## Background
Owners of private pools want the floor, walls and waterline cleaned without a cable in the water. We need a cordless robotic pool cleaner that drives itself round the pool, scrubs the surfaces and collects the dirt. We supply it to a large pool-equipment manufacturer whose agreement with us is renewed every year. Its build must therefore repeat from batch to batch, and its servicing must be simple.

We have moulding, machining, sheet-metal and assembly shops with a toolroom, and the usual suppliers of castings, turned parts, rubber, foam, motors, cells and electronics.

## Goals
- Clean a pool of 150 m² and up to 3 m deep on one charge, including its walls.
- Run for 2.5 hours, and recharge within 6 hours.
- Draw at least 10 m³/h in normal running, and retain sand of 0.2 mm and coarser.
- Hold at least 3 litres of dirt, and carry 1 kg of wet leaves and sand.
- Let the user empty the dirt from above, without tools.
- Drain itself when lifted out, and keep the dirt inside.

## Constraints
- Volume: 200,000 a year.
- Size: at most 420 mm wide, 480 mm long and 240 mm high.
- Mass: at most 8.5 kg dry.
- Lifting: by hand or by the hook of a 30 mm pool pole. The lifting point carries 120 N with water still inside.
- Electrical parts: IP68 at 3 m depth, and below 30 V DC.
- Safety: no finger may reach the turning pump, even with the dirt container out.
- Environment: chlorinated water, fine sand, and sun between runs.
- Service: battery and wear parts are changed with ordinary screwdrivers.

**Design reasoning**

## What one charge has to cover
A 10 x 15 m pool, 3 m deep, has 150 m² of floor and 150 m² of wall. Two brush halves of 120 mm wipe a strip of 0.24 m. At 14.8 m/min for 150 minutes that is 0.24 x 14.8 x 150 = 533 m², or 1.8 passes over everything. The surplus is for overlaps and turns.

At 3 m the water presses with 0.3 bar. The hardest handling case is the lift: 120 N hangs on the handle.

## One dry box in a flooded body
Sealing the whole body looks simple, but the space round the dirt container is over 10 litres. It would need over 10 kg to sink, and the limit is 8.5 kg. So the body floods, and one box of about 1.7 litres at the rear holds motors, battery and main board.

Foam floats in the shoulders and side covers trim the weight under water to an estimated 4 N, little enough to carry up a wall.

## The pump behind the basket
The pump could stand over the basket. On this floor plan 3 litres need the basket's room to reach about 164 mm above the pool floor. Motor, shaft and impeller add 70.5 mm, and basket lid, box wall and skin another 8.5 mm, which makes 243 mm where 240 are allowed. The pump would also have to come off at every emptying.

Behind the basket, the pump leaves the top free. The lid opens 95 degrees and the basket lifts straight out. Water enters through a 128 x 32 mm mouth in the belly, passes a flap and 180 µm polyester mesh, and leaves through slots in the well to the pump. Bare, the joint between chassis and well at this mouth would let sand past the mesh, so a 4.5 mm foam ring lies round it, squeezed to 3.5 mm.

## Tracks that also drive the brush
Four driven wheels would need power at both ends, and the brush a third drive with its own shaft seals. A toothed TPU track brings one rear motor's power to the front wheel on each side, and the front wheel's ring gear turns the brush.

A brush on the front axle would need 61 mm radius to touch the floor. At the wheel's 42 rpm its rim would move at 16 m/min, hardly faster than the cleaner, so it would roll rather than wipe. We set the brush 35.25 mm ahead and below, inside the ring gear. With 64 : 17 teeth it turns at 158 rpm, and its 36.3 mm fins move at 36 m/min.

| Drive | Needs | Has |
|---|---|---|
| Each track | about 22 N: 20 N for the brush at an estimated 0.3 N m, 2 N of weight with the basket empty | 0.9 N m x 50/17 x 0.9 = 2.4 N m, or 51 N at 46.3 mm |
| Pump | 0.11 N m at 2,800 rpm, estimated | 0.12 N m |

The wheels run on acetal bushes over 12 mm stainless axles. At the motor's rated torque, two track runs at 40 N, the 51 N pull and the gear's 75 N add up to at most 206 N on a rear axle. Even as a cantilever of 10.8 mm it sees only 13 MPa, and annealed 316 yields at some 200 MPa. The ASA boss that holds it is weaker, and its creep has to be worked out before release. The gears run wet, with 0.3 mm backlash to pass sand.

## Moving water with 30 watts
The duty is much flow at little head, which suits a propeller better than a radial wheel. A 65 mm propeller with 31 mm pitch should give 13 m³/h at 2,800 rpm and 11.5 at the cruising speed of 2,500. The jet through the roughly 2,000 mm² outlet pushes back with 3.2 kg/s x 1.6 m/s = 5.1 N. It points up and rearward, so it presses the tracks on to the surface and helps the climb.

## Cells for two and a half hours
The pump takes 30 W and the tracks and board 12 W. Twelve 18650 cells of 3 Ah, four in series and three in parallel, hold 14.4 V x 9 Ah = 130 Wh, enough for 3.1 hours. Cells of 2.6 Ah would hold 112 Wh and last 2.7 hours when new, but no longer 2.5 once they had lost about 6%. Eight cells of 3 Ah would last 2.1 hours.

## Keeping 0.3 bar out
Each drive shaft passes two lip seals with grease between them; the outer one keeps sand from the inner one. The pump shaft has two as well. A 3 mm silicone cord, squeezed by 23%, seals the cover, and outside pressure pushes the cover on to it. A membrane vent lets the box breathe and relieves gas at 0.35 bar.

## A lid that holds, and a lip to lift by
Two goose-neck arms carry the lid round the edge of the deck, so its hinge lies hidden below. Two acetal hooks hold its front edge and let go at a pull of some 30 N. The handle opening is 124 x 38 mm, with a lip at its front edge for fingers or the pole's hook.

## Tools for 200,000 a year
Nearly every shaped plastic piece is injection moulded, with draft and walls near 3 mm on the large ones. The choice of plastic follows the duty:
- ASA for most outer pieces, which stand in the sun.
- ABS for the wet inside.
- PC for lid and panel.
- Acetal for wheels, bushes and snaps.
- PBT-GF30 for the box and pinions, since it hardly swells.

The apron is separate from the chassis, because its rounded nose would be an undercut in the chassis' upright draw. Gaskets are pressed, and flaps, mesh and the inlet's foam ring are die-cut. Axles are cropped and headed from 316 wire. Motors, seals, cells, sockets, vent, pins and screws are bought.

## Leads that never flex in running
All motor leads stay in the box. Those from box to cover have loops, so they plug in with the cover 100 mm up. Only the panel's lead leaves the box, through a sealed M8 plug. Its loop lets the top lift 240 mm before it is unplugged.

## Building and opening it
The box is built and closed first, then gets impeller and duct. Chassis, foam ring, bushes, axles, drain flaps and apron follow. The box goes on spigots that line its shafts up with their bushes. Pinions, wheels, tracks and side covers come next, then brush and floats. The finished top is held by six screws from below.

Three screws free the brush, one from below and two from the front, and it drops out downward. The battery needs the top off, two floats pulled off by hand and sixteen cover screws out. For the pump's seals duct, impeller and motor come off too. A cross-head M4 screw in the shaft's end holds the impeller, since an M4 nut would need a 7 mm spanner.

## Check against the brief
| Target | Verdict |
|---|---|
| 150 m², 3 m deep, with walls | Met on paper, 1.8 passes; climbing and scrubbing at the waterline to be tested |
| 2.5 h | 3.1 h calculated when new, at a mean of 42 W; to be tested, since brushes that take their full 0.3 N m all the time would draw more |
| Recharge in 6 h | 9 Ah at 2 A is 4.5 h plus the taper; to be tested |
| 10 m³/h | 11.5 estimated; to be tested |
| 0.2 mm sand | Missed: the mesh is 180 µm, but a 0.3 mm gap round the basket's inlet and a slot at its latch bypass it; both need a soft sealing lip, to be tested. How soft has to be worked out, so that the basket still sits down and the latch still bends |
| 3 litres | Met, 3.7 |
| 1 kg of dirt | To be tested on the floor; missed on walls if it is all sand |
| Emptying from above, no tools | Met |
| Draining, dirt kept in | Flaps provided; to be tested |
| 200,000 a year | Processes suit it; tool capacity to be planned, and repeatable batches to be proved by measured trial runs |
| 420 x 480 x 240 mm | Met: 380 x 436 x 218 with the tracks stretched on |
| 8.5 kg | Met, 7.5 by estimate |
| Hand or pole hook, 120 N | Opening is 38 mm deep; strength and hook to be tested |
| IP68 at 3 m | To be tested |
| Below 30 V | Met, 16.8 V at most |
| No finger at the pump | Met: gaps of about 6 mm at grille and well stop the 12 mm test finger, and the 20 x 12 mm drain slots lie about 170 mm from the impeller |
| Chlorine, sand, sun | To be tested |
| Ordinary screwdrivers | Met for battery, brush and tracks; not shown for the pressed seals and bushes, whose change has to be tried |

These weak spots stay open:
- The tracks' grip on a wall is estimated at only twice the weight under water with the basket empty. 1 kg of sand adds 1 - 1/2.65 = 0.62 kg, or 6 N, and would end the climb. So it is programmed to clean the walls first; we ask the buyer whether it must also climb with 1 kg of sand, which needs a stronger pump and a larger battery to feed it.
- A pack that has lost about 19% of its capacity no longer reaches 2.5 hours at 42 W. We ask the buyer after how many charges it still must, which may need larger cells. With the brushes always at their full 0.3 N m, the two tracks would take 2 x 22/51 x 14.4 V x 1.7 A = 21 W and even new cells would barely last, so the mean draw must be measured before the cells are released.
- The pump motor runs at 92% of its rated torque at full speed, by an estimate. The torque must be measured; if it is over the rating, full speed must come down or a stronger motor go in.
- Water inside may push the lid with 25 N during a lift, close to the catch's 30 N. The hooks must be stiffened, since an open lid frees the basket to fall; by how much has to be worked out, and the lid will open harder.
- There is no track tensioner, so a track that creeps must be replaced. How long it keeps its tension is to be tested; if it slackens early, a tensioner must be added. Its cover screws are reached only with the top off.
- Sand will wear the open gears. A run in sandy water must show their life, and whether they need a shield.

The model that follows doesn't have the stiffer hooks and the two lips yet. These, the creep of the axles' bosses, the measured draw and torque, the trials of tracks and gears, and the buyer's answers on climb and battery life hold up its release.

design.py (build123d, millimetres) builds the pieces and their assembly, and ends with product, the parts list, where each made piece names the folder of its shop programs. Its other words: bodies: what moves as one, the first standing still; joins: how the copies of a body hold; joints: a tree, each at 0 in the pose drawn; after: joints that move first; lifts_off: kept on by its weight, or free to be pulled out; stops: copies that meet at the end of a range; couples: gears, screws, belts and cables; rolls: how it runs on the floor; cables: drawn only; order: each copy with the way it comes from, and how far; show: about six seconds of the product at work; comes_out: pulls right out; along: threaded on before the wire is fixed; limbs: a latch, tab or flap that bends as part of its piece; yearly: how many are made in a year; spec: the ratings, loads, sizes and flows of such a product; drives: what moves each axis; tools: tool points with their payload. Part 1 of 4:

FILE: design.py
"""Cordless tracked pool cleaner: two tracks, a split brush, a mesh basket under a lid, and one pump behind it."""

import math
from functools import cache

from build123d import *


SIDES = (-1, 1)  # left, right
WALL = 3  # skin, well and covers
DRAFT, LEAST_DRAFT, RELIEF = math.tan(math.radians(0.7)), 0.0095, 0.02  # the relief is the draft beside a straight seat
TIGHT, GROOVED = 0.09, 0.01  # interference between two keyed mouldings, and on the plain diameter of a knurled pin
FIT_L, RUN = 7.5, 0.25  # undrafted length of a seat or a bearing, play of a wet bearing
BIG_PILOT, BIG_CLEAR, BIG_BOSS = 2.8, 3.9, 7.2  # thread-forming screws 3.5
PILOT, CLEAR, BOSS = 2.3, 3.2, 6  # thread-forming screws 2.9

# ---- Running gear; axes as (y, z), and the nose points to -y
FRONT_R, REAR_R = 60, 50  # over the lugs of the track
NOSE_LIFT = 1.2  # as drawn, the nose stands on the brush's unbent fins; in use its weight bends them, and the tracks lie flat
FRONT, REAR = (-155, FRONT_R + NOSE_LIFT), (170, REAR_R)
WHEELBASE = math.dist(FRONT, REAR)
LEAN = math.degrees(math.atan2(REAR[1] - FRONT[1], REAR[0] - FRONT[0]))  # of the line through both axles
TAPER = math.asin((FRONT_R - REAR_R) / WHEELBASE)  # of each run of the track against that line
TRACK_X, TRACK_TEETH_X = (155.5, 189), 185.3
LUG, BAND, PITCH_IN, TOOTH = 2.5, 2.5, 3.7, 2.2  # the pitch line lies PITCH_IN under the lug tips
LUGS, LUG_RIB = 55, 3.2
TRACK_CHAMFER = 1.6  # the ends of the lugs
# The track (95 Shore A) is moulded 1% short and stretched on, with some 40 N in each run. Fitted, it lies on the wheels and clears the side cover.
TRACK_SHORT = 9.5  # it is drawn at its free length, and so lies some 2 into wheel and cover at each end
FRONT_TEETH, REAR_TEETH = 40, 33  # two inner teeth of the track to each lug
WHEEL_X, WHEEL_WEB, WHEEL_HUB, WHEEL_HUB_D = (152.3, 184), (170, 173), (162, 180), 19.2
MODULE, BACKLASH, GEAR_X = 1.5, 0.3, (161, 169)  # wet gears, loose enough to pass sand
PINION, FRONT_RING, REAR_RING, STUB = 17, 64, 50, 0.8  # teeth, and the addendum of rings and drive pinion in modules
BRUSH_WAY, MOTOR_WAY = 225, 180  # where the pinions stand in their rings
BRUSH = tuple(c + MODULE * (FRONT_RING - PINION) / 2 * f(math.radians(BRUSH_WAY)) for c, f in zip(FRONT, (math.cos, math.sin)))
MOTOR = (REAR[0] - MODULE * (REAR_RING - PINION) / 2, REAR[1])
FRONT_TURN, REAR_TURN = LEAN + 180, LEAN  # a groove of each wheel lies on the axle line
BRUSH_TURN = BRUSH_WAY + ((FRONT_TURN - BRUSH_WAY) * FRONT_RING + 2 * 360) / PINION  # the brush's couplings stand upright
MOTOR_TURN = MOTOR_WAY + (REAR_TURN - MOTOR_WAY) * REAR_RING / PINION
AXLE_D, AXLE_L, AXLE_BOSS_X, AXLE_CHAMFER = 12, 35, 160.2, 0.8
BUSH_D, BUSH_L, BUSH_FLANGE, BUSH_X, BUSH_KEY = 15, 8.5, 1.5, 156, (2, 0.9)
COVER_X, COVER_FOOT_X, COVER_POSTS = 190, 163, (85, 155, 217)  # posts: along the axle line from the front
COVER_SHORT = 2.4  # its outline is this much shorter than the wheels', since the track draws them together within their play
SIDE_FLOAT, SIDE_FLOAT_HALF = (195, 275), (43, 40.5)  # its ends along the axle line, and half its height there
RING_D, RING_BORE, RING_T, RING_FLUTES = 83, 50, 1.5, 36
COVER_SEAM_IN, RING_SEAM_D, SEAM_GROOVE = 5, 89, (1, 0.5)  # seams in the side cover, along its edge and round the ring; their width and depth

# ---- Brush
BRUSH_R, SLEEVE_R, CORE_R, DISC_R = 36.3, 20.5, 18, 21  # the soft fins (40 Shore A) reach 1.3 past the tracks' lower run, and bend to wipe floor and wall
SLEEVE_X, CORE_HUB_X, CORE_BORE, SLEEVE_BORE = (4, 124), 138, 31.6, 35.2  # the sleeve is stretched over its core
FIN_ROWS, FIN_BLOCKS, FIN_GAP, FIN_SLIT, FIN_SWEEP = 18, 7, 2, 1.6, 0.62  # sweep: degrees a mm from the chevron's point
BRUSH_PIN_D, BRUSH_PIN_L, CAP_LUG = 6, 35, (2.8, 2.4)
SUPPORT_HUB_D, SUPPORT_HUB_X = 12, 7  # the hub buries the pin's grooves, so that the rollers run on its plain ends
TONGUE, CORE_HUB_D, CORE_HUB_FLAT, CROSS_SCREW_X = (10.6, 4.6), 16, 6.8, 130.4  # the pinion's tongue lies in a slot of the core's hub
FLOOD_SLOTS, FLOOD_SLOT, FLOOD_R = 4, (12, 5), 11.3  # in the core's end disc, round its hub
SUPPORT_T, TENON_Y, SUPPORT_FOOT, SUPPORT_SCREW = 3, (-193, -178), (-141, -123, 7), (0, -128)  # foot: front, rear, width

# ---- Chassis and apron
BODY_X, HULL_IN, CHASSIS_WALL = 151, 5, 3  # the hull lies HULL_IN inside the lugs
BELLY_Z, ROOF_Z, NOSE_Y, STERN_Y = 12, 74, -204.3, 200
FLOOR_Z = BELLY_Z + CHASSIS_WALL
APRON_END_Y, APRON_EDGE_Z, CHEEK_X, CHEEK_Z = -158, 75, 133.5, 22  # the cheeks end high enough to let the brush drop out
APRON_SCREWS, APRON_SCREW_Z, APRON_LUG_Y = (-105, -40, 40, 105), 88, -179
SHELL_POSTS = [(s * 137, y) for s in SIDES for y in (-112, -30, 86)]
POST_DROP, POST_SOCKET = 15, 3  # the shell's posts end this far under its foot, in sockets this deep
FOOT_GAP, FOOT_TONGUE, FOOT_TONGUE_Y = 0.1, (2.2, 5), (-157.8, 184)  # the shell's tongue inside each side wall: thickness and depth; its ends
INLET_X, INLET_Y, COLLAR_Z, MOUTH_Z = 64, (11, 43), 19.5, 48
INLET_SEAL_W, INLET_SEAL_T = 5, 4.5  # foam round the inlet's collar; the well squeezes it by 22%
DRAIN_X, DRAIN_Y, DRAIN_SCREW_X, FLAP_T = (96, 134), (-14, 42), 102, 1.5
DRAIN_SCREWS = [(s * DRAIN_SCREW_X, y) for s in SIDES for y in (DRAIN_Y[0] + 10, DRAIN_Y[1] - 10)]
BAR_T, COLLAR_D, COLLAR_H = 2.4, 5, 1.2  # a clamping bar stands on its collars, and squeezes its flap by 20%
FLOOR_RIBS, CLIP_X, CLIP_Z = (-68, -45, 56, 72), -116, 27  # the middle two carry the clips of the panel's lead

# ---- Skin
SEAM_Z, SEAM_RISE = 167, 0.06  # the seam under lid and fascia: its height at y = 0, and its slope
SEAM_KNEE, SEAM_KNEE_R, SEAM_REAR_RISE = 70, 350, 0.33
GAP = 0.3  # between covers
PLAN_Y, LEDGE_END_Y = -10, 190  # where the shell is widest, and where its ledge stops following the hull
# rings of the shell: share of the height from foot to seam, half width, nose, tail, fullness at nose and at tail
FLANK = [(-0.07, 156, -197.5, 270, 7.8, 14), (0, 149, -196.5, 258, 7.8, 12), (0.07, 142, -195.5, 245, 7.3, 7.8), (0.16, 136, -194.5, 233, 6.6, 5.5),
         (0.28, 131.5, -193, 220, 5.9, 5), (0.42, 128.5, -191.5, 207, 5.3, 5.1), (0.56, 126, -190, 195, 4.9, 5.6), (0.7, 124, -188.7, 182, 4.55, 6.2),
         (0.85, 122, -187.3, 165, 4.25, 6.5), (1, 120, -186, 143, 4.05, 5.9), (1.08, 119, -185.3, 127, 3.95, 5.6)]
TAIL = [(206, 72), (195, 95), (187.5, 120), (182.5, 146), (179, 176)]  # the rear face, as (y, z)
HOOD_BASE = 140
# arches of lid and fascia: y, crown, half width at the base, fullness
HOOD = [(-193, 148, 70, 2.8), (-186, 156, 82, 2.8), (-178, 163.7, 90.5, 2.8), (-168, 171.7, 99.5, 2.8), (-155, 180.2, 107, 2.8), (-138, 188.7, 113.5, 2.8),
        (-115, 197.2, 118.5, 2.8), (-85, 204.6, 121, 2.8), (-50, 210.3, 122, 2.8), (-10, 214.8, 122.5, 2.8), (30, 217.8, 123, 2.8), (62, 218, 123.5, 2.8),
        (88, 215.5, 123.5, 2.9), (108, 211, 122, 3.2), (124, 205.2, 119.5, 3.5), (137, 198.9, 118, 3.7), (148, 192.1, 116.5, 3.8), (158, 184.6, 114, 3.9)]
LID_FRONT_Y, LID_FRONT_R = -107.5, 290
FASCIA_NOSE_Y = -185  # its feather edge is blunted here for the gate
VENT_Y, VENT_PITCH, VENT_SIZE = 46, 4.2, (2.2, 7)
DECK_IN, DECK_Z = WALL + 0.7, 200  # the deck lies DECK_IN under the lid's outside, and is flat at the rear
DECK_PLAN = [(64, -86, 4), (68, -96, 3), (96, -86, 100), (126, -70, 3), (126, 124, 35)]
FASCIA_SCREWS = [(s * x, y) for s in SIDES for x, y in ((90, -141), (100, -104))]
DECK_NOTCHES = [(13, 6, 1.5, (0, 110.7)), (30, 5, 1, (0, -80)), *((11, 7, 1, (s * 80, -92)) for s in SIDES)]  # width, length, corner, place
DIMPLES, DIMPLE_D, LEDGE_SLOTS, SINK = [(s * 85, 110) for s in SIDES], 8, [(s * 117.4, -3) for s in SIDES], 1.2  # all of them lie SINK deep
AIR_HOLES = [*DIMPLES, *((s * 39, 107) for s in SIDES)]  # air leaves the shell here
LID_RIB_PLAN, LID_RIB_Z, SHELF_Z = [(60, -112, 0), (54, -84, 7)], 192.8, (189.5, 192)  # behind the panel: a rib under the lid, a shelf on the fascia

# ---- Handle and panel
HANDLE_X, HANDLE_Y, HANDLE_Z, LINER_Z, LINER_FLOOR_Z = 62, (-172, -134), (166, 174), 160, 120
SCOOP_Z, SCOOP_PLAN = 203, [(74, -179, 28), (99, -96, 24)]
LINER_SCREWS, LINER_SCREW_Z = [(s * 71, -153) for s in SIDES], 151.5
GRIP_Z = 150  # the lip under which fingers and pole hook catch; the room beneath it runs on to the nose
PANEL_TILT = 15
PANEL = Plane((0, -117, 180), (1, 0, 0), (0, -math.sin(math.radians(PANEL_TILT)), math.cos(math.radians(PANEL_TILT))))
PANEL_PLAN, PANEL_DEPTH, PANEL_WALL = [(36, -21.5, 7), (44, 22, 4)], 11, 2
POCKET_PLAN, POCKET_DEPTH = [(58, -42, 14), (72, 29, 6)], 22
LENS_PLAN, LENS_T = [(27.5, -12.5, 4), (37.5, 13.5, 4)], 1.2
BUTTON_D, BEZEL_D = 18, 21.6
BUTTON_SEAT, BUTTON_FLANGE, RING_FLANGE = 2.15, (21.2, 1.8), (23.2, 0.8)  # the seat's depth; diameter and thickness of the flanges in it
BAR_Y, BAR_PLAN = -17, [(22.5, -1.8, 1), (24.5, 1.8, 1)]
MODE_LAMPS, LAMP_D = [(s * x, y) for s in SIDES for x, y in ((25, 6), (22, -5))], 4
PANEL_BOARD_Z, PANEL_BOARD_SCREWS, PANEL_BOARD_HOLE, SWITCH_H = -7, [(s * 16, 12) for s in SIDES], 2.4, 5.1
PANEL_BOARD_PLAN, BOARD_T, LEAD_D, LEAD_AT = [(28, -19, 3), (31, 18, 3)], 1.6, 3.6, (0, -8)
LEAD_HOLE_D, LEAD_HOLE_BACK = 20, 2  # the lead's angled plug turns through this hole in the shell; its centre lies behind the lead, clear of the handle

# ---- Lid hinge and catch
HINGE, LID_OPEN, HINGE_PIN_D, HINGE_PIN_L = (148, 179), 95, 4, 32
ARM_X, ARM_W, ARM_RIBS, ARM_R, ARM_FOOT = 62, 24, [5.55 * k for k in range(-2, 3)], (27, 36.5), (16.5, 19.5)
ARM_SCREWS, ARM_TOE, ARM_SLOT_Y = [(s * 7.4, -41.5) for s in SIDES], -46, 136
ARM_POCKET_Y, ARM_POCKET_Z, PLUG_D = (99.5, 154.6), (139.5, 141.5), 6  # the pockets shut the arms off from the pump; plugs close the driver's holes in their floors
STOP = (127, 186.9)  # the pins that the open arms lie against
CATCH_X, CATCH_Y, CATCH_Z, CATCH_HOOK_Z, CATCH_W, BARB, CATCH_BEND = 30, -73.6, 198, 181, 12, 2.8, 9
CATCH_SCREWS = [(s * CATCH_X, -58) for s in SIDES]
CATCH_T, CATCH_LEAF, CATCH_PLAY, BARB_FACE = 3, 1.7, 0.8, 65  # plate, root of a leaf, its play to the well's mouth, and the barb's face against the pull
BARB_FALL = math.tan(math.radians(90 - BARB_FACE))
BARB_Z = CATCH_HOOK_Z - BARB_FALL * (BARB - CATCH_PLAY)  # its tip

# ---- Outlet and pump
OUTLET_BASE = Plane((0, 145, 190.7), (1, 0, 0), (0, math.sin(math.radians(31)), math.cos(math.radians(31))))
OUTLET_RIM = Plane((0, 150, 197.4), (1, 0, 0), (0, math.sin(math.radians(37.5)), math.cos(math.radians(37.5))))
OUTLET_BASE_SIZE, OUTLET_RIM_SIZE = (86, 67.6, 24), (69, 45.5, 20)
VANES, VANE_PITCH, VANE_SINK = 9, 7, 2.1
CROSS_VANES, CROSS_VANE_W, CROSS_VANE_SINK = (141, 149, 157), (VANES - 1) * VANE_PITCH, 5.5
SEAT_Y, SEAT_FALL = 123.5, 0.634
GRILLE_SCREWS = [(s * 28, 109) for s in SIDES]
PUMP_Y, DUCT_R, DUCT_Z, TIP_GAP = 140, 33.5, (134, 158), 1
DUCT_WALL, DUCT_BELL, DUCT_SPIGOT = 1.8, 3.5, 4  # its mouth is rounded, and its top stands in the shell's stub
DUCT_LEGS, DUCT_FOOT_Z = [(s * 37, PUMP_Y + y) for s in SIDES for y in (-21, 21)], 106
IMPELLER_Z, HUB_D, HUB_H, HUB_BORE_H, BLADES = 134.5, 14, 16, 12, 4
BLADE = [(5, 4, 4.2, 3.2), (34, 16, 2.3, 1.7)]  # root and tip: radius, half chord, half rise, thickness; a pitch of 31 mm gives some 13 m3/h at 2800 rpm and 0.11 N m
BLADE_TAIL, BLADE_Z = 0.6, 8

# ---- Well and basket
WELL_Z, WELL_FILLET, LEDGE = (21.5, 168), 16, 2  # the basket's flange lies on a ledge at the well's top
WELL_LOW, WELL_HIGH = [(96, -60, 22), (96, 90, 22)], [(104, -74, 22), (104, 99, 22)]
BULGE_X, BULGE = 24, 5  # the rear wall steps forward in front of the duct
WELL_SCREWS = [(s * x, y) for s in SIDES for x, y in ((75, -83), (ARM_X - 21, 137), (ARM_X + 21, 137))]
SLOT_W, SLOT_LOW = 6, 25
REAR_SLOTS, REAR_SLOT_Z = [s * x for s in SIDES for x in (4.3, 12.9, *(32 + 8.6 * k for k in range(7)))], 112
SIDE_SLOTS, SIDE_SLOT_Z = [-22 + 10 * k for k in range(9)], 88
BASKET_Y, BASKET_Z, BASKET_LOW, BASKET_HIGH, BASKET_R, BASKET_WALL = 12, (WELL_Z[0], WELL_Z[1] + 3), (87, 61), (97, 73), 14, 2.2
BASKET_RIM, WINDOW_Z, MESH_T = 3, (38, 160), 0.3
BASKET_MOUTH, BASKET_MOUTH_Z, MOUTH_LAP = [(72, 3, 8), (72, 60, 8)], 52, 7  # a skirt in the mouth laps the well's spigot
FLAP_SCREWS, FLAP_ROOT_Y = [(s * 40, 53) for s in SIDES], 48
INLET_FLAP_T, FLAP_BAR_T = 2, 2  # the flap (60 Shore A) bears the water that stands on it when the cleaner is lifted out
FLAP_COLLAR_H = INLET_FLAP_T - (FLAP_T - COLLAR_H)  # it is squeezed as far as the drain flaps
BASKET_HINGE, BASKET_HINGE_X, BASKET_OPEN, BASKET_STOP_R = (BASKET_Y + BASKET_HIGH[1] + 6, BASKET_Z[1] + 3.5), 52.5, 105, 7.4
BASKET_LID_Z, BASKET_CROWN = (178, 200), [(80, -45, 24), (80, 76, 24)]
BAIL, BAIL_X, BAIL_T, BAIL_REACH = (18, BASKET_LID_Z[1] + 2.4), 58, 4.5, 36
HOLD_DOWN_Z = 209.6  # the bail's lugs reach up to the lid, which keeps the basket on its seat when the pump stands
BASKET_PIN_D, BASKET_PIN_L, BAIL_PIN_L = 2, 16, 10
LATCH_Y, LATCH_W, LATCH_FOOT, LATCH_ROOT_Z, LATCH_BEND = BASKET_Y - BASKET_HIGH[1] - BASKET_RIM - 0.3, 30, 3, 160, 8
LATCH_SCREWS = [(s * 9, LATCH_ROOT_Z - 5) for s in SIDES]

# ---- Sealed box
BOX_X, BOX_Y, BOX_R, BOX_WALL = 121, (108.6, 184.9), 8, 3.5
BOX_Z, FLANGE_W, FLANGE_T, DOME_Z, TURRET_R = (16, 74), 11.6, 4.4, 96, 29.5
CORD, GROOVE_OUT, GROOVE_W, GROOVE_DEPTH = 3, 3.5, 3.9, 2.3  # the cord is squeezed by 23%
BOX_SCREWS = [(x, y) for x in (-110, -66, -22, 22, 66, 110) for y in (BOX_Y[0] - 8.3, BOX_Y[1] + 8.3)] + [(s * (BOX_X + 8.3), y) for s in SIDES for y in (121, 170)]
BOX_EARS = [(s * 137, y) for s in SIDES for y in (112, 180)]
BOX_POST_D, BOX_SPIGOT = 10, (6.6, 2)  # the posts' spigots stand in the ears, and line the shafts up with their bushes
BOX_PEGS, BOX_PEG_D = [(-88, BOX_Y[0] - 8.3), (88, BOX_Y[1] + 8.3)], 3.5  # they guide the cover on
MOTOR_X, SEAL_BOSS_X, SHAFT_D, SHAFT_LEAD = 120, 130, 8, 1.5
DRIVE_FLATS, PUMP_FLATS = 5, 6  # across the two flats of the shafts
SEAL_D, SEAL_W, SEAL_LEAD = 18, 5, 0.6  # seats for shaft seals 8 x 18 x 5, each with a shoulder and a lead-in
MOTOR_PCD, MOTOR_PILOT, PUMP_PCD, PUMP_PILOT, TAPPED = 28, (16, 2.5), 38.9, (25, 2), 7  # motor faces: four M3 on the gear motor of 36 mm, four M4 on the pump motor of 57 mm
MOTOR_SCREWS, PUMP_SCREWS = ([(a * pcd / math.sqrt(8), b * pcd / math.sqrt(8)) for a in SIDES for b in SIDES] for pcd in (MOTOR_PCD, PUMP_PCD))
GEAR_MOTOR_D, GEARBOX_L, GEAR_MOTOR_L, DRIVE_SHAFT_L = 36, 39.5, 73, 26.8
DRIVE_SEALS = (MOTOR_X + MOTOR_PILOT[1], MOTOR_X + MOTOR_PILOT[1] + SEAL_W)  # the outer one keeps the sand from the inner one, which runs in grease
SEAL_NOSE_X = DRIVE_SEALS[1] + SEAL_W + SEAL_LEAD
FLATS_X = SEAL_NOSE_X + 0.5
PUMP_MOTOR_D, PUMP_MOTOR_L, PUMP_Z = 57, 35, 115
PACK, PAD = (75, 68, 57), (56, 68, 3)  # twelve 18650 cells, four across and three high
BOX_MID_Y = sum(BOX_Y) / 2
PACK_POSTS = [(s * 24.5, BOX_MID_Y + y) for s in SIDES for y in (-31.5, 28)]
MAIN_BOARD, MAIN_BOARD_AT = (86, 70), (74, BOX_MID_Y, 85.6)
MAIN_BOARD_SCREWS = [(a * 38, b * 30) for a in SIDES for b in SIDES]
MAIN_PLUGS = {"pump": (-24, 28), "pack": (-1, 28), "left motor": (23, 28), "right motor": (-23, -28), "panel": (1, -30), "electrodes": (14, -30), "charger": (24, -30)}
LEAD_SOCKET_AT, LEAD_SOCKET_H, ELBOW, SOCKET_AT = (-62, 146), 3, (14, 24), (88, 45)  # the panel's angled M8 plug: height and length of its body
ELECTRODES, ELECTRODE_Z = [(-108, 126), (-108, 166)], (91, 100)  # two sealing screws, each with a ring terminal under its nut
VALVE_AT, VALVE_D = (-83, 146), 12  # the vent lets the box breathe, and opens wide if a cell gives off gas
LEAD_CLIPS, LEAD_CLIP_Z = (-45, -12, 20), 80  # the leads that stay in the cover are wedged behind these fingers
SOCKET_SEAT_Y, PORT_D, PORT_END_Y = BOX_Y[1] + BOX_WALL, 13, 196

# ---- Crimp ring terminal M3
RING_TERMINAL_HOLE = 3.2  # hole in the ring
RING_TERMINAL_B = 5.7  # ring's outer diameter
RING_TERMINAL_T = 0.75  # ring thickness
RING_TERMINAL_F = 5  # from the stud's axis to the sleeve
RING_TERMINAL_H = 10  # sleeve length
RING_TERMINAL_BARREL = 3.3  # barrel's outer diameter; its bore is BARREL - 2 T
RING_TERMINAL_BARRELL = 4.8  # barrel length
RING_TERMINAL_SLEEVE = 4.3  # sleeve diameter before crimping

# ---- Floats in the shell's shoulders; with those in the side covers they leave 4 N of weight under water
FLOAT_Z, FLOAT_FRONT_Y, FLOAT_PEGS, PEG_D, PEG_Z = (112, 160), -60, [(100, 144), (66, 168)], 7, 128


# ================================================================ outlines and bodies

def outline(corners, grow=0.0):
    """A closed wire through corners (x, y, radius), grown outward."""
    points = [Vector(x, y) for x, y, _ in corners]
    hand = math.copysign(1, sum(a.cross(b).Z for a, b in zip(points, points[1:] + points[:1])))
    turns = []
    for k, (_, _, radius) in enumerate(corners):
        a, b = (points[k] - points[k - 1]).normalized(), (points[(k + 1) % len(points)] - points[k]).normalized()
        half = hand * math.atan2(a.cross(b).Z, a.dot(b)) / 2
        out = Vector(a.Y + b.Y, -a.X - b.X).normalized() * hand
        tip = points[k] + out * grow / math.cos(half)
        r = max(radius + grow * math.copysign(1, half), 0.2) if radius else 0
        turns.append((tip - a * r * abs(math.tan(half)), tip - out * math.copysign(r / math.cos(half) - r, half), tip + b * r * abs(math.tan(half)), r))
    edges = []
    for (start, middle, end, r), following in zip(turns, turns[1:] + turns[:1]):
        edges += [Edge.make_three_point_arc(start, middle, end)] if r else []
        edges.append(Edge.make_line(end, following[0]))
    return Wire(edges)


def both(half):
    """The right half of a plan, front to rear, with its mirror image."""
    return [*half, *((-x, y, r) for x, y, r in half[::-1])]


def rect(x0, x1, y0, y1, r=0):
    return [(x0, y0, r), (x1, y0, r), (x1, y1, r), (x0, y1, r)]


def centred(width, length, r=0, at=(0, 0)):
    return rect(at[0] - width / 2, at[0] + width / 2, at[1] - length / 2, at[1] + length / 2, r)


def stack(*levels, on=Plane.XY):
    """A solid with straight sides through levels (corners, height, grow)."""
    return Solid.make_loft([(on.location * Pos(0, 0, z)) * outline(corners, grow) for corners, z, grow in levels], ruled=True)


def prism(corners, z0, z1, grow=0.0, on=Plane.XY):
    return Solid.extrude(Face((on.location * Pos(0, 0, z0)) * outline(corners, grow)), on.z_dir * (z1 - z0))


def drafted(corners, narrow, wide, grow=0.0, draft=DRAFT, on=Plane.XY):
    """Of the given size at the height narrow, and wider by the draft toward the height wide."""
    return stack((corners, narrow, grow), (corners, wide, grow + draft * abs(wide - narrow)), on=on)


def across(corners, x0=-200, x1=200, grow=0.0):
    """A side view (y, z, radius), drawn out along x."""
    return prism(corners, x0, x1, grow, Plane.YZ)


def pin(d, z0, z1, at=(0, 0), draft=0.0, on=Plane.XY):
    """Round, of diameter d at z0, and wider by the draft toward z1."""
    base = Plane(on.from_local_coords((*at, z0)), on.x_dir, on.z_dir * math.copysign(1, z1 - z0))
    height = abs(z1 - z0)
    return Solid.make_cone(d / 2, d / 2 + draft * height, height, base) if draft else Solid.make_cylinder(d / 2, height, base)


def boss(d, tip, root, at=(0, 0), on=Plane.XY):
    return pin(d, tip, root, at, DRAFT, on)


def pilot(mouth, floor, at, on=Plane.XY):
    """A deep hole for a screw of 3.5, narrowing toward its floor."""
    return pin(BIG_PILOT + 0.1, mouth, floor, at, -LEAST_DRAFT, on)


def tube(d, bore, tip, root, at=(0, 0), on=Plane.XY):
    """A ring wall that thickens, inside and outside, from its tip to its root."""
    return boss(d, tip, root, at, on) - pin(bore, tip, root, at, -DRAFT, on)


def turned(points):
    """A half section (radius, z), turned about z."""
    return Solid.revolve(Face(Wire.make_polygon([(r, 0, z) for r, z in points])), 360, Axis.Z)


def hexagon(size):
    return [(*polar(size / math.sqrt(3), 60 * k), 0) for k in range(6)]


def paired(*shapes):
    return [*shapes, *(shape.mirror(Plane.YZ) for shape in shapes)]


def polar(r, degrees):
    return r * math.cos(math.radians(degrees)), r * math.sin(math.radians(degrees))


REARWARD = Plane((0, 0, 0), (-1, 0, 0), (0, 1, 0))  # heights along +y; its x is the product's -x, its y the product's z


# ================================================================ the skin

def seam_z(y):
    turn = SEAM_REAR_RISE - SEAM_RISE
    half = SEAM_KNEE_R * turn / 2
    past = max(y - SEAM_KNEE + half, 0)
    return SEAM_Z + SEAM_RISE * y + turn * (past ** 2 / (4 * half) if past < 2 * half else past - half)


def foot_z(y):
    """The top of the hull, on which the shell stands."""
    slope, front, rear = TAPER - math.radians(LEAN), FRONT_R - HULL_IN, REAR_R - HULL_IN
    if y < FRONT[0] + front * math.sin(slope):
        return FRONT[1] + math.sqrt(front ** 2 - (y - FRONT[0]) ** 2)
    if y > REAR[0] + rear * math.sin(slope):
        return REAR[1] + math.sqrt(rear ** 2 - (min(y, STERN_Y) - REAR[0]) ** 2)
    return FRONT[1] + front / math.cos(slope) - (y - FRONT[0]) * math.tan(slope)


def loop_ends(inset, short):
    """Centre and radius of the two bends of the track; a shorter one has the same runs."""
    back = short / 4
    return (back, FRONT_R - inset - back * math.sin(TAPER)), (WHEELBASE - back, REAR_R - inset + back * math.sin(TAPER))


def loop(inset, short=0):
    """The outline of the track about the front axle and along x, inset from the lug tips."""
    ((nose, front), (tail, rear)), way = loop_ends(inset, short), 90 - math.degrees(TAPER)
    a, b = Vector(polar(front, way)) + (nose, 0), Vector(polar(rear, way)) + (tail, 0)
    c, d = Vector(b.X, -b.Y), Vector(a.X, -a.Y)
    return Face(Wire([Edge.make_line(a, b), Edge.make_three_point_arc(b, (tail + rear, 0), c), Edge.make_line(c, d), Edge.make_three_point_arc(d, (nose - front, 0), a)]))


def on_axis(side, axis, degrees, x=0):
    """The place of a piece whose z is the distance from the centre line, turned so that its x points that way in (y, z)."""
    return Plane((side * x, *axis), (0, *polar(1, degrees)), (side, 0, 0)).location


def hull(grow=0.0, half=200):
    return on_axis(1, FRONT, LEAN, -half) * Solid.extrude(loop(HULL_IN - grow), (0, 0, 2 * half))


def full(turn, n):
    """The point in that direction on a unit curve of fullness n: 2 is a circle, 8 nearly a square."""
    c, s = math.cos(turn), math.sin(turn)
    k = (abs(c) ** n + abs(s) ** n) ** (-1 / n)
    return c * k, s * k


def sunk(rows, depth, closed):
    """Rows of points on a surface, moved inward by depth."""
    def moved(i, k):
        row = rows[i]
        along = row[(k + 1) % len(row)] - row[k - 1] if closed else row[min(k + 1, len(row) - 1)] - row[max(k - 1, 0)]
        onward = (rows[i + 1][k] - row[k]).normalized() if i + 1 < len(rows) else Vector()
        onward += (row[k] - rows[i - 1][k]).normalized() if i else Vector()
        return row[k] - along.cross(onward).normalized() * depth
    return [[moved(i, k) for k in range(len(row))] for i, row in enumerate(rows)]


@cache
def flank(depth):
    """The shell's outer body, or what lies depth inside it."""
    def plan(ring, turn):
        _, half, nose, tail, n_nose, n_tail = ring
        rear = math.sin(turn) > 0
        x, y = full(turn, n_tail if rear else n_nose)
        return half * x, PLAN_Y + y * (tail - PLAN_Y if rear else PLAN_Y - nose)
    turns = [math.pi / 2 + k * math.tau / 64 for k in range(64)]
    heights = [(foot_z(min(plan(FLANK[1], t)[1], LEDGE_END_Y)), seam_z(plan(FLANK[-2], t)[1])) for t in turns]
    rows = sunk([[Vector(*plan(ring, t), low + ring[0] * (high - low)) for t, (low, high) in zip(turns, heights)] for ring in FLANK], depth, True)
    rows = [[Vector(p.X, p.Y, 60) for p in rows[0]], *rows, [Vector(p.X, p.Y, 230) for p in rows[-1]]]
    rings = [Wire([Edge.make_spline(row, periodic=True, parameters=list(range(len(row) + 1)))]) for row in rows]
    sides = [Shell.make_loft(rings[:2], True), Shell.make_loft(rings[1:-1]), Shell.make_loft(rings[-2:], True)]
    return Solid(Shell([Face(rings[0]), *(face for side in sides for face in side.faces()), Face(rings[-1])])).fix()


@cache
def hood(depth):
    """The dome of lid and fascia, or what lies depth inside it."""
    rows = sunk([[Vector(half * x, y, HOOD_BASE + (crown - HOOD_BASE) * z) for x, z in (full(math.pi * (1 - k / 20), n) for k in range(21))] for y, crown, half, n in HOOD], depth, False)
    rows = [[Vector(p.X, row[10].Y, p.Z) for p in row] if i in (0, len(rows) - 1) else row for i, row in enumerate(rows)]
    rows = [[Vector(p.X, p.Y, HOOD_BASE - depth) if k in (0, 20) else p for k, p in enumerate(row)] for row in rows]
    return Solid.make_loft([Wire([Edge.make_spline(row, parameters=list(range(21))), Edge.make_line(row[-1], row[0])]) for row in rows])


def under_seam(up=0.0):
    return across([(-260, 0, 0), (300, 0, 0), (300, seam_z(300), 0), (SEAM_KNEE, SEAM_Z + SEAM_RISE * SEAM_KNEE, SEAM_KNEE_R), (-260, seam_z(-260), 0)], grow=up)


def before_tail(depth):
    face = Edge.make_spline([(-200, y - depth, z) for y, z in TAIL])
    rest = Wire.make_polygon([face @ 1, (-200, (face @ 1).Y - 4, 240), (-200, -240, 240), (-200, -240, 0), (-200, (face @ 0).Y + 4, 0), face @ 0], close=False)
    return Solid.extrude(Face(Wire([face, *rest.edges()])), (400, 0, 0)) & drafted(centred(2 * (BODY_X - depth), 600), 85, 240, draft=-DRAFT).fuse(prism(centred(2 * (BODY_X - depth), 600), 0, 85))


def behind_fascia(grow):
    """All behind the seam between fascia and lid; it leans forward so that the lid lifts clear."""
    return pin(2 * (LID_FRONT_R + grow - 2), DECK_Z - 100, DECK_Z + 60, (0, LID_FRONT_Y + LID_FRONT_R), 0.02)


def under_seat(depth=0.0):
    """All under the faces on which the outlet grille stands."""
    return across([(60, 100, 0), (220, 100, 0), (220, DECK_Z - SEAT_FALL * (220 - SEAT_Y), 0), (SEAT_Y, DECK_Z, 0), (60, DECK_Z, 0)], grow=-depth)


def outlet_plan(grow):
    """The upright room that the outlet grille takes."""
    base = Face(OUTLET_BASE.location * outline(centred(*OUTLET_BASE_SIZE), grow))
    return Solid.extrude(Pos(0, 0, -30) * base, (0, 0, 70))


def collar_plan():
    y = WELL_HIGH[1][1]
    return both([*WELL_HIGH, (BULGE_X + 2, y, 3.5), (BULGE_X - 3, y - BULGE, 3.5)])


def collar(grow, low=WELL_Z[1]):
    """The well's mouth, from the well up through the deck."""
    plan = collar_plan()
    return stack((plan, low, grow + 0.035 * (low - WELL_Z[1])), (plan, WELL_Z[1] + 50, grow + 0.035 * 50))


def deck_side(depth):
    """All under the deck's flat top, which falls toward the nose."""
    return across([(-120, 100, 0), (160, 100, 0), (160, DECK_Z, 0), (55, DECK_Z, 300), (-120, DECK_Z - 13, 0)], grow=-depth)


@cache
def shell_body(depth):
    """The shell as a solid, or what lies depth inside it."""
    with BuildPart() as deck:
        add(hood(DECK_IN + depth))
        add(drafted(both(DECK_PLAN), 210, 150, -depth - 1, 0.02), mode=Mode.INTERSECT)
        add(deck_side(depth), mode=Mode.INTERSECT)
    with BuildPart() as body:
        add(flank(depth))
        add(under_seam(-depth), mode=Mode.INTERSECT)
        add(before_tail(depth), mode=Mode.INTERSECT)
        add(deck.part)
        add(outlet_plan(GAP + 0.7 * depth) - (under_seat(depth) + prism(rect(-60, 60, 60, SEAT_Y, 0), 100, 230)), mode=Mode.SUBTRACT)
        add(collar(depth, WELL_Z[1] if depth else WELL_Z[1] - 10), mode=Mode.SUBTRACT)
    return body.part


def arm_housing(grow):
    """The room of the right hinge arm and its cheeks under the deck, or that grown by a wall."""
    plan = rect(ARM_X - ARM_W / 2 - 4.8, ARM_X + ARM_W / 2 + 4.8, 90, ARM_POCKET_Y[1] + 0.4)
    return drafted(plan, WELL_Z[1] - (0 if grow else 4), 215, grow, LEAST_DRAFT if grow else -LEAST_DRAFT)


def catch_recess():
    """The lid's right catch hooks in here; the well's rim shuts it from below."""
    return drafted(centred(CATCH_W + 4, 2 * WALL + 0.6, 0, (CATCH_X, WELL_HIGH[0][1])), WELL_Z[1] - 4, CATCH_HOOK_Z, draft=-LEAST_DRAFT)


def foot_tongue():
    """Inside the right side wall; it thickens at the nose, where the shell rounds away from the wall."""
    (thickness, depth), (front, rear), outer = FOOT_TONGUE, FOOT_TONGUE_Y, inner_x(100) - 0.15
    plan = [(outer - 2 * thickness, front, 0), (outer, front, 0), (outer, rear, 0), (outer - thickness, rear, 0), (outer - thickness, front + 24, 0)]
    return stack((plan, 80, -20 * DRAFT), (plan, 120, 20 * DRAFT)) & (hull(0.5) - hull(-depth))


def lead_hole():
    """The panel's lead and its plug pass here, inside a collar that reaches up to the panel's back."""
    return LEAD_HOLE_D, (0, PANEL.from_local_coords((*LEAD_AT, -PANEL_DEPTH - 8)).Y + LEAD_HOLE_BACK)


def make_shell():
    bore, lead = lead_hole()
    with BuildPart() as room:
        add(shell_body(WALL))
        add([boss(BIG_BOSS, WELL_Z[1], 215, at) for at in WELL_SCREWS] + [boss(BOSS, DECK_Z - 9, 215, at) for at in GRILLE_SCREWS], mode=Mode.SUBTRACT)
        add(tube(2 * (DUCT_R + DUCT_WALL), 2 * DUCT_R, DUCT_Z[1], 215, (0, PUMP_Y)), mode=Mode.SUBTRACT)  # upper end of the pump duct
        add(paired(arm_housing(2) - arm_housing(0), drafted(centred(CATCH_W + 8, 5, 0, (CATCH_X, WELL_HIGH[0][1] - WALL)), WELL_Z[1], 200)), mode=Mode.SUBTRACT)  # walls that stand on the well
    with BuildPart() as shell:
        add(shell_body(0))
        add(room.part, mode=Mode.SUBTRACT)
        add(shell_foot(), mode=Mode.SUBTRACT)
        add(paired(foot_tongue()))
        add([boss(BIG_BOSS, foot_z(y) - POST_DROP, 140, (x, y)) & flank(WALL / 2) for x, y in SHELL_POSTS])
        add([pin(9, seam_z(y) - WALL - 0.8, seam_z(y) + 0.6, (x, y)) for x, y in FASCIA_SCREWS] + [pin(9, seam_z(y) - 1, seam_z(y) + 0.6, (x, y)) for x, y in LINER_SCREWS])
        add(boss(bore + 3.6, 172, seam_z(lead[1]) - 1.5, lead) & prism(centred(80, 80), -40, -PANEL_DEPTH - 1.9, on=PANEL))
        add(shell_openings(), mode=Mode.SUBTRACT)
        add(deck_marks(), mode=Mode.SUBTRACT)
        add([pilot(foot_z(y) - POST_DROP, foot_z(y) + 2.5, (x, y)) for x, y in SHELL_POSTS] + [pilot(WELL_Z[1], 186 if y < 0 else 188.3, (x, y)) for x, y in WELL_SCREWS], mode=Mode.SUBTRACT)
        add([pin(BIG_CLEAR, 150, 170, at) for at in FASCIA_SCREWS + LINER_SCREWS] + [pin(PILOT, 185, 205, at) for at in GRILLE_SCREWS] + [pin(2, 185, 205, at) for at in AIR_HOLES], mode=Mode.SUBTRACT)
    return shell.part


def shell_foot():
    """All under the shell's lower edge."""
    return hull(FOOT_GAP) + across(rect(-260, 260, 0, 81))


def arm_slot():
    return arm_housing(0) & across(rect(80, ARM_SLOT_Y, 150, 220))


def shell_openings():
    bore, lead = lead_hole()
    return [prism(handle_plan(), 150, 175, WALL - 0.1), pin(bore, 175, 150, lead, -DRAFT),
            prism(centred(65, 36, 16, (0, OUTLET_RIM.origin.Y)), 162, 205) & pin(2 * DUCT_R - 0.6, 162, 205, (0, PUMP_Y)),  # outlet
            *paired(catch_recess(), arm_slot())]


def deck_marks():
    """Shallow notches and dimples in the deck, and a slot in each ledge."""
    notches = [prism(centred(*notch), 180, 205) - deck_side(SINK) for notch in DECK_NOTCHES]
    dimples = [pin(DIMPLE_D, 185, 205, at) - (hood(DECK_IN + SINK) & deck_side(SINK)) for at in DIMPLES]
    return [*notches, *dimples, *(prism(centred(1.6, 12, 0.7, (x, y)), seam_z(y) - SINK, seam_z(y) + 1) for x, y in LEDGE_SLOTS)]


def lid_notch():
    """Round the outlet grille, and relieved below to swing past it."""
    return [outlet_plan(0.8), Solid.extrude(Face(outlet_ring(OUTLET_BASE, OUTLET_BASE_SIZE, 0.7, 0.6)), (0, -6, -6))]


def make_lid():
    foot = HINGE[1] + ARM_FOOT[1]
    screws = arm_screws()
    with BuildPart() as room:
        add(hood(WALL))
        add([boss(BOSS + 0.6, foot, 222, at) for at in screws] + [boss(BOSS, CATCH_Z, 222, at) for at in CATCH_SCREWS], mode=Mode.SUBTRACT)
        add([drafted(centred(1.4, 36, 0, (s * ARM_X + x, HINGE[0] - 39)), foot, 222) for s in SIDES for x in ARM_RIBS], mode=Mode.SUBTRACT)
        add(drafted(both(LID_RIB_PLAN), LID_RIB_Z, 210) - drafted(both(LID_RIB_PLAN), LID_RIB_Z, 210, -1.6, -DRAFT), mode=Mode.SUBTRACT)
    with BuildPart() as lid:
        add(hood(0))
        add(room.part, mode=Mode.SUBTRACT)
        add(under_seam(GAP), mode=Mode.SUBTRACT)
        add(behind_fascia(-GAP), mode=Mode.INTERSECT)
        add(lid_notch(), mode=Mode.SUBTRACT)
        with BuildSketch(Plane.XY.offset(DECK_Z)):
            with Locations((0, VENT_Y)), GridLocations(VENT_PITCH, 0, 3, 1):
                SlotOverall(VENT_SIZE[1], VENT_SIZE[0], rotation=90)
        extrude(amount=30, mode=Mode.SUBTRACT)  # air leaves here as the cleaner sinks
        add([pin(PILOT, 190, foot + 7.2, at) for at in screws] + [pin(PILOT, 190, CATCH_Z + 8.3, at) for at in CATCH_SCREWS], mode=Mode.SUBTRACT)
    return lid.part


def handle_plan():
    return rect(-HANDLE_X, HANDLE_X, *HANDLE_Y, 18)


def scoop(grow):
    """The handle's opening, and the funnel round it."""
    front, rear = (Vector(0, y, z - 0.4 * grow) for y, z in zip(HANDLE_Y, HANDLE_Z))
    lip = Plane(front, (1, 0, 0), Vector(1, 0, 0).cross(rear - front)).location * outline(rect(-HANDLE_X, HANDLE_X, 0, (rear - front).length, 18), grow + 0.2)
    throat = Pos(0, 0, LINER_Z if grow else LINER_Z - 4) * outline(handle_plan(), grow - 0.2)
    return Solid.make_loft([throat, lip, Pos(0, 0, SCOOP_Z - 0.4 * grow) * outline(both(SCOOP_PLAN), grow)], ruled=True)


def pocket(grow):
    """The flared recess in which the panel lies, about the button; or that grown by a wall."""
    low = min(-grow, 0)
    return stack((both(PANEL_PLAN), low, 0.6 * grow if grow > 0 else grow), (both(POCKET_PLAN), POCKET_DEPTH, grow * 1.3))


@cache
def fascia_body(depth):
    return hood(depth) - scoop(depth) - PANEL.location * pocket(depth)


def fascia_reach():
    """Where the fascia ends: at the lid's edge, but for the panel's recess, which runs on under the lid."""
    return behind_fascia(GAP) - prism(both([(77.2, -120, 0), (63.6, -86, 4)]), 150, SHELF_Z[1])


def panel_window():
    front, (x, y, r) = PANEL_PLAN
    return Solid.make_loft([(Pos(0, 0, z) * PANEL.location) * outline(both([front, (x, y + 0.9, r)]), 0.3 - DRAFT * z) for z in (-25, 2)], ruled=True)


def grip():
    """The front half of the handle's throat, which runs down through the shell and ends in the lip."""
    front, middle = HANDLE_Y[0], sum(HANDLE_Y) / 2
    side = across([(front - 8, GRIP_Z, 0), (front + 1, GRIP_Z, 0), (front + 6, GRIP_Z + 5, 0), (middle - 0.2, GRIP_Z + 5, 0), (middle - 0.1, LINER_Z, 0), (front - 8, LINER_Z, 0)])
    return stack((handle_plan(), GRIP_Z, WALL - 0.35), (handle_plan(), LINER_Z, WALL - 0.2)) & side


def make_fascia():
    with BuildPart() as room:
        add(fascia_body(WALL))
        add([boss(BIG_BOSS, seam_z(y) + 0.6, 200, (x, y)) for x, y in FASCIA_SCREWS + LINER_SCREWS], mode=Mode.SUBTRACT)
        add([grip(), prism(centred(140, 60, 0, (0, -100)), SHELF_Z[0], 205) & behind_fascia(1)], mode=Mode.SUBTRACT)
    with BuildPart() as fascia:
        add(fascia_body(0))
        add(room.part, mode=Mode.SUBTRACT)
        add(under_seam(GAP) - grip(), mode=Mode.SUBTRACT)
        add(stack((handle_plan(), GRIP_Z - 1, 1.8), (handle_plan(), GRIP_Z + 1, -0.05), (handle_plan(), LINER_Z - 3, -0.19)), mode=Mode.SUBTRACT)
        add([fascia_reach(), across(rect(NOSE_Y, FASCIA_NOSE_Y, 150, 170))], mode=Mode.SUBTRACT)
        add(panel_window(), mode=Mode.SUBTRACT)
        add([pilot(seam_z(y), 172.5 if y < -120 else 179, (x, y)) for x, y in FASCIA_SCREWS] + [pilot(seam_z(y), 171, (x, y)) for x, y in LINER_SCREWS], mode=Mode.SUBTRACT)
    return fascia.part


def liner_plan():
    return both([(HANDLE_X, HANDLE_Y[0] - 40, 18), (HANDLE_X, HANDLE_Y[1], 18)])


def liner_body(grow):
    """The room for the fingers, or that grown by a wall; it runs on past the nose."""
    with BuildPart() as body:
        add(stack((liner_plan(), LINER_FLOOR_Z + WALL - grow, grow - 2.2), (liner_plan(), LINER_Z, grow - 0.2)))
        fillet(body.edges().group_by(Axis.Z)[0], 8 + grow)
    return body.part


def liner_reach():
    """Inside the shell's nose and under its top; the rear half rises through the opening to the fascia."""
    rear_half = drafted(liner_plan(), LINER_Z, 150, WALL - 0.6) & drafted(rect(-100, 100, sum(HANDLE_Y) / 2 + 0.1, -100), LINER_Z, 150)
    return flank(WALL + 0.15) & (under_seam(-WALL) + rear_half)


def make_handle_liner():
    with BuildPart() as liner:
        add([prism(liner_plan(), 140, LINER_Z, WALL + 2.5), prism(centred(2 * LINER_SCREWS[1][0] + 10, 12, 5, (0, LINER_SCREWS[1][1])), 140, LINER_Z)])
        add(under_seam(-WALL) - under_seam(-WALL - 2.5), mode=Mode.INTERSECT)  # this flange lies under the shell's top
        add([liner_body(WALL), *(pin(8, LINER_SCREW_Z, LINER_SCREW_Z + 2, at) for at in LINER_SCREWS)])
        add(liner_body(0), mode=Mode.SUBTRACT)
        add(liner_reach(), mode=Mode.INTERSECT)
        add([pin(BIG_CLEAR, 150, 170, at) for at in LINER_SCREWS] + [pin(2.5, 110, 130, (s * 40, sum(HANDLE_Y) / 2)) for s in SIDES], mode=Mode.SUBTRACT)  # screws; drains
    return liner.part


def outlet_ring(plane, size, grow, drop):
    return (Pos(0, 0, -drop) * plane.location) * outline(centred(*size), grow)


def grille_room(grow=0.0):
    return Solid.make_loft([outlet_ring(OUTLET_BASE, OUTLET_BASE_SIZE, grow - 1.6, 16), outlet_ring(OUTLET_BASE, OUTLET_BASE_SIZE, grow - 2, 1.2),
                            outlet_ring(OUTLET_RIM, OUTLET_RIM_SIZE, grow - 1.8, 2.9), outlet_ring(OUTLET_RIM, OUTLET_RIM_SIZE, grow - 1.7, -2)], ruled=True)


def grille_slot():
    """In the foot of the front skirt."""
    return prism(centred(24, 10, 0, (0, SEAT_Y - 7)), DECK_Z, DECK_Z + 2)


def make_outlet_grille():
    with BuildPart() as vanes:
        add([drafted(centred(1, 80, 0, (VANE_PITCH * (k - VANES // 2), 0)), -9, 0, draft=0.013, on=OUTLET_RIM) for k in range(VANES)])
        add([drafted(centred(CROSS_VANE_W, 1.1, 0, (0, y)), 176, 206, draft=0.011) & prism(centred(100, 100), -12, -CROSS_VANE_SINK, on=OUTLET_RIM) for y in CROSS_VANES])
        add(prism(centred(100, 100), -9, -VANE_SINK, on=OUTLET_RIM), mode=Mode.INTERSECT)
    with BuildPart() as grille:
        add(Solid.make_loft([outlet_ring(OUTLET_BASE, OUTLET_BASE_SIZE, 0.15, 14), outlet_ring(OUTLET_BASE, OUTLET_BASE_SIZE, -0.1, 0), outlet_ring(OUTLET_RIM, OUTLET_RIM_SIZE, 0, 0)], ruled=True))
        add([prism(rect(x - 5, x + 5, y - 4.5, y + 14, 3), DECK_Z, DECK_Z + 2) for x, y in GRILLE_SCREWS])
        add(grille_room() - vanes.part, mode=Mode.SUBTRACT)
        add(under_seat(), mode=Mode.SUBTRACT)
        add([grille_slot(), *(pin(CLEAR, 195, 205, at) for at in GRILLE_SCREWS)], mode=Mode.SUBTRACT)
    return grille.part


# ================================================================ hinge and catch

def arm_room(grow):
    """The hollow of the goose neck, about the hinge's axis."""
    return across([(-2.6, 35, 0), (-4.2, -ARM_R[0], 2), (-ARM_R[0], -ARM_R[0], 20), (-ARM_R[0] - 1, 35, 0)], -20, 20, grow)


def arm_width():
    return drafted(centred(ARM_W - 0.9, 120), -ARM_R[1], 30, draft=LEAST_DRAFT)


def make_hinge_arm():
    low, high = ARM_FOOT
    with BuildPart() as arm:
        add(across([(5.5, 3.5, 3.5), (5, -ARM_R[1], 8), (-ARM_R[1], -ARM_R[1], 26), (-ARM_R[1] - 1, low + 1, 0), (-10, low + 1, 0), (-10, 3.5, 0)], -20, 20))
        with BuildPart(mode=Mode.PRIVATE) as gaps:
            add([drafted(rect(a + 1.2, b - 1.2, -60, 20), high, -ARM_R[1] - 1, draft=LEAST_DRAFT) for a, b in zip(ARM_RIBS, ARM_RIBS[1:])])
            add(arm_room(2), mode=Mode.SUBTRACT)
        add(gaps.part, mode=Mode.SUBTRACT)
        add(across(rect(ARM_TOE, -20, low, high), -20, 20))
        add(arm_room(0), mode=Mode.SUBTRACT)
        add(pin(7.2, -20, 20, on=Plane.YZ))
        add(arm_width(), mode=Mode.INTERSECT)
        add([pin(HINGE_PIN_D - GROOVED, -20, 20, on=Plane.YZ), *(pin(CLEAR, low - 1, high + 1, at) for at in ARM_SCREWS)], mode=Mode.SUBTRACT)
    return arm.part

def make_lid_catch():  # two detents: they hold the lid against the water inside, and a pull of some 30 N at its front edge springs them open
    y, hook, toe, plate = CATCH_Y, BARB_Z + BARB_FALL * BARB, CATCH_HOOK_Z - 7.7, CATCH_Z - CATCH_T
    leaf = [(y + 0.2, plate, 0), (y, hook, 0), (y - BARB, BARB_Z, 0), (y - BARB, BARB_Z - 0.6, 0), (y + 0.4, toe, 0), (y + 1.3, toe, 0), (y + 0.2 + CATCH_LEAF, plate, 0)]
    with BuildPart() as catch:
        add(prism(rect(-CATCH_X - CATCH_W, CATCH_X + CATCH_W, y + 0.2, CATCH_SCREWS[0][1] + 5, 3), plate, CATCH_Z))
        add(paired(across(leaf) & drafted(centred(CATCH_W, 20, 0, (CATCH_X, y)), plate, toe - 0.5, draft=-DRAFT)))
        add([pin(CLEAR, 190, 200, at) for at in CATCH_SCREWS], mode=Mode.SUBTRACT)
    return catch.part


# ================================================================ panel, about the button

def panel_wings():
    """The lining of the recess, flush with the fascia."""
    under_lid = across([(17.5, 6.3, 0), (60, 6.3, 0), (60, 30, 0), (17, 30, 0)])
    return (pocket(0) - pocket(-PANEL_WALL) - under_lid) & PANEL.location.inverse() * (hood(0) - scoop(0))


def make_panel_housing():
    plan = both(PANEL_PLAN)
    with BuildPart() as housing:
        add(stack((plan, -PANEL_DEPTH, -0.12), (plan, 0, 0)))
        add(panel_wings())  # bonded into the fascia
        add(drafted(plan, -PANEL_WALL, -PANEL_DEPTH, -PANEL_WALL), mode=Mode.SUBTRACT)
        add([boss(5, PANEL_BOARD_Z, -1, at) for at in PANEL_BOARD_SCREWS] + [boss(RING_FLANGE[0] + 3, -BUTTON_SEAT - 1.6, -1)])
        add([pin(1.75, -9, -1, at) for at in PANEL_BOARD_SCREWS] + [pin(LAMP_D, -3, 1, at) for at in MODE_LAMPS] + [pin(BUTTON_D - 3, -4, 1), pin(RING_FLANGE[0] + 0.2, -BUTTON_SEAT, 1)], mode=Mode.SUBTRACT)
        add(Pos(0, BAR_Y) * prism(both(BAR_PLAN), -2.01, 1, -1), mode=Mode.SUBTRACT)
    return housing.part


def make_panel_back():
    with BuildPart() as back:
        add(prism(both(PANEL_PLAN), -PANEL_DEPTH - 1.8, -PANEL_DEPTH, -0.1))
        add(prism(both(PANEL_PLAN), -PANEL_DEPTH, -PANEL_DEPTH + 1.2, -PANEL_WALL) - prism(both(PANEL_PLAN), -PANEL_DEPTH, 0, -PANEL_WALL - 1.2))  # tongue of the weld
        add(pin(4, -PANEL_DEPTH, PANEL_BOARD_Z - BOARD_T - 0.1))  # backs the board under the switch
        add(boss(LEAD_D + 4, -PANEL_DEPTH - 8, -PANEL_DEPTH - 1, LEAD_AT))
        add(boss(LEAD_D + 0.2, -PANEL_DEPTH - 8, -PANEL_DEPTH, LEAD_AT), mode=Mode.SUBTRACT)  # the lead is potted in here
    return back.part


def make_panel_lens():  # laser-welded on, round its edge and round the button's seat
    with BuildPart() as lens:
        add(prism(both(LENS_PLAN), 0, LENS_T))
        chamfer(lens.edges().group_by(Axis.Z)[-1], 0.4)
        Hole(BEZEL_D / 2 + 0.1)
        add([pin(LAMP_D - 0.15, -0.6, 0, at) for at in MODE_LAMPS])  # these pegs locate it in the lamps' holes
    return lens.part


def make_button_ring():  # the lens shuts its flange in
    r, rim, (flange, thickness) = BUTTON_D / 2 + 0.1, BEZEL_D / 2, RING_FLANGE
    with BuildPart() as ring:
        add(turned([(r, -thickness), (flange / 2, -thickness), (flange / 2, 0), (rim, 0), (rim, 1.8), (rim - 0.5, 2.3), (r + 0.3, 2.3), (r, 2)]))
    return ring.part


def make_button():
    r, stem, rim, top = BUTTON_D / 2, PANEL_BOARD_Z + SWITCH_H + 0.25, BUTTON_FLANGE[0] / 2, BUTTON_FLANGE[1] - BUTTON_SEAT
    with BuildPart() as button:
        with BuildSketch(Plane.XZ):
            with BuildLine():
                crown = RadiusArc((r, 1.8), (0, 2.8), -41)
                Polyline(crown @ 1, (0, stem), (2, stem), (2.2, 0.9), (r - 1.8, 0.7), (r - 1.5, -BUTTON_SEAT), (rim, -BUTTON_SEAT), (rim, top), (r, top), crown @ 0)  # the ring squeezes its flange by 25%
            make_face()
        revolve(axis=Axis.Z)
    return button.part


def make_light_bar():
    with BuildPart() as bar:
        add(prism(both(BAR_PLAN), 0, LENS_T))
        add(prism(both(BAR_PLAN), -2.8, 0, -1.1))
        with Locations(*((x, 0, LENS_T) for x in (-21, -7, 7, 21))):
            Box(0.8, 1.8, 0.6, mode=Mode.SUBTRACT)  # marks at the ends of the three thirds of charge
    return bar.part


def make_panel_board():
    with BuildPart() as board:
        add(prism(both(PANEL_BOARD_PLAN), 0, BOARD_T))
        with Locations(*PANEL_BOARD_SCREWS):
            Hole(PANEL_BOARD_HOLE / 2)
    return board.part


# ================================================================ chassis and apron

def belly(depth, half=200):
    """The chassis from the side, over brush tunnel, floor and stern."""
    nose = NOSE_Y - 30
    return across([(nose, ROOF_Z, 0), (-142, ROOF_Z, 30), (-138, BELLY_Z, 6), (STERN_Y, BELLY_Z, 15), (STERN_Y + 2, 170, 0), (nose, 170, 0)], -half, half, -depth)


def cover_posts():
    return [(FRONT[0] + polar(run, LEAN)[0], FRONT[1] + polar(run, LEAN)[1]) for run in COVER_POSTS]


def inner_x(z):
    """The inside of a side wall at that height."""
    return BODY_X - 3.5 + DRAFT * (z - BELLY_Z)


def box_posts():
    """Each has a spigot and is tied to the side wall; a web joins the two on a side."""
    (d, height), top, (x, front), (_, rear) = BOX_SPIGOT, BOX_Z[1] - FLANGE_T, *BOX_EARS[2:]
    posts = [boss(BOX_POST_D, top, FLOOR_Z - 1, at) + pin(d, top, top + height - 0.5, at) + pin(d, top + height - 0.5, top + height, at, -1) for at in BOX_EARS]
    ties = [drafted(rect(x, BODY_X - 2.5, y - 0.7, y + 0.7), top - 1, FLOOR_Z - 1, draft=LEAST_DRAFT) for y in (front, rear)]
    return posts + paired(*ties, drafted(rect(x - 0.8, x + 0.8, front, rear), MOTOR[1] - 12, FLOOR_Z - 1, draft=LEAST_DRAFT))
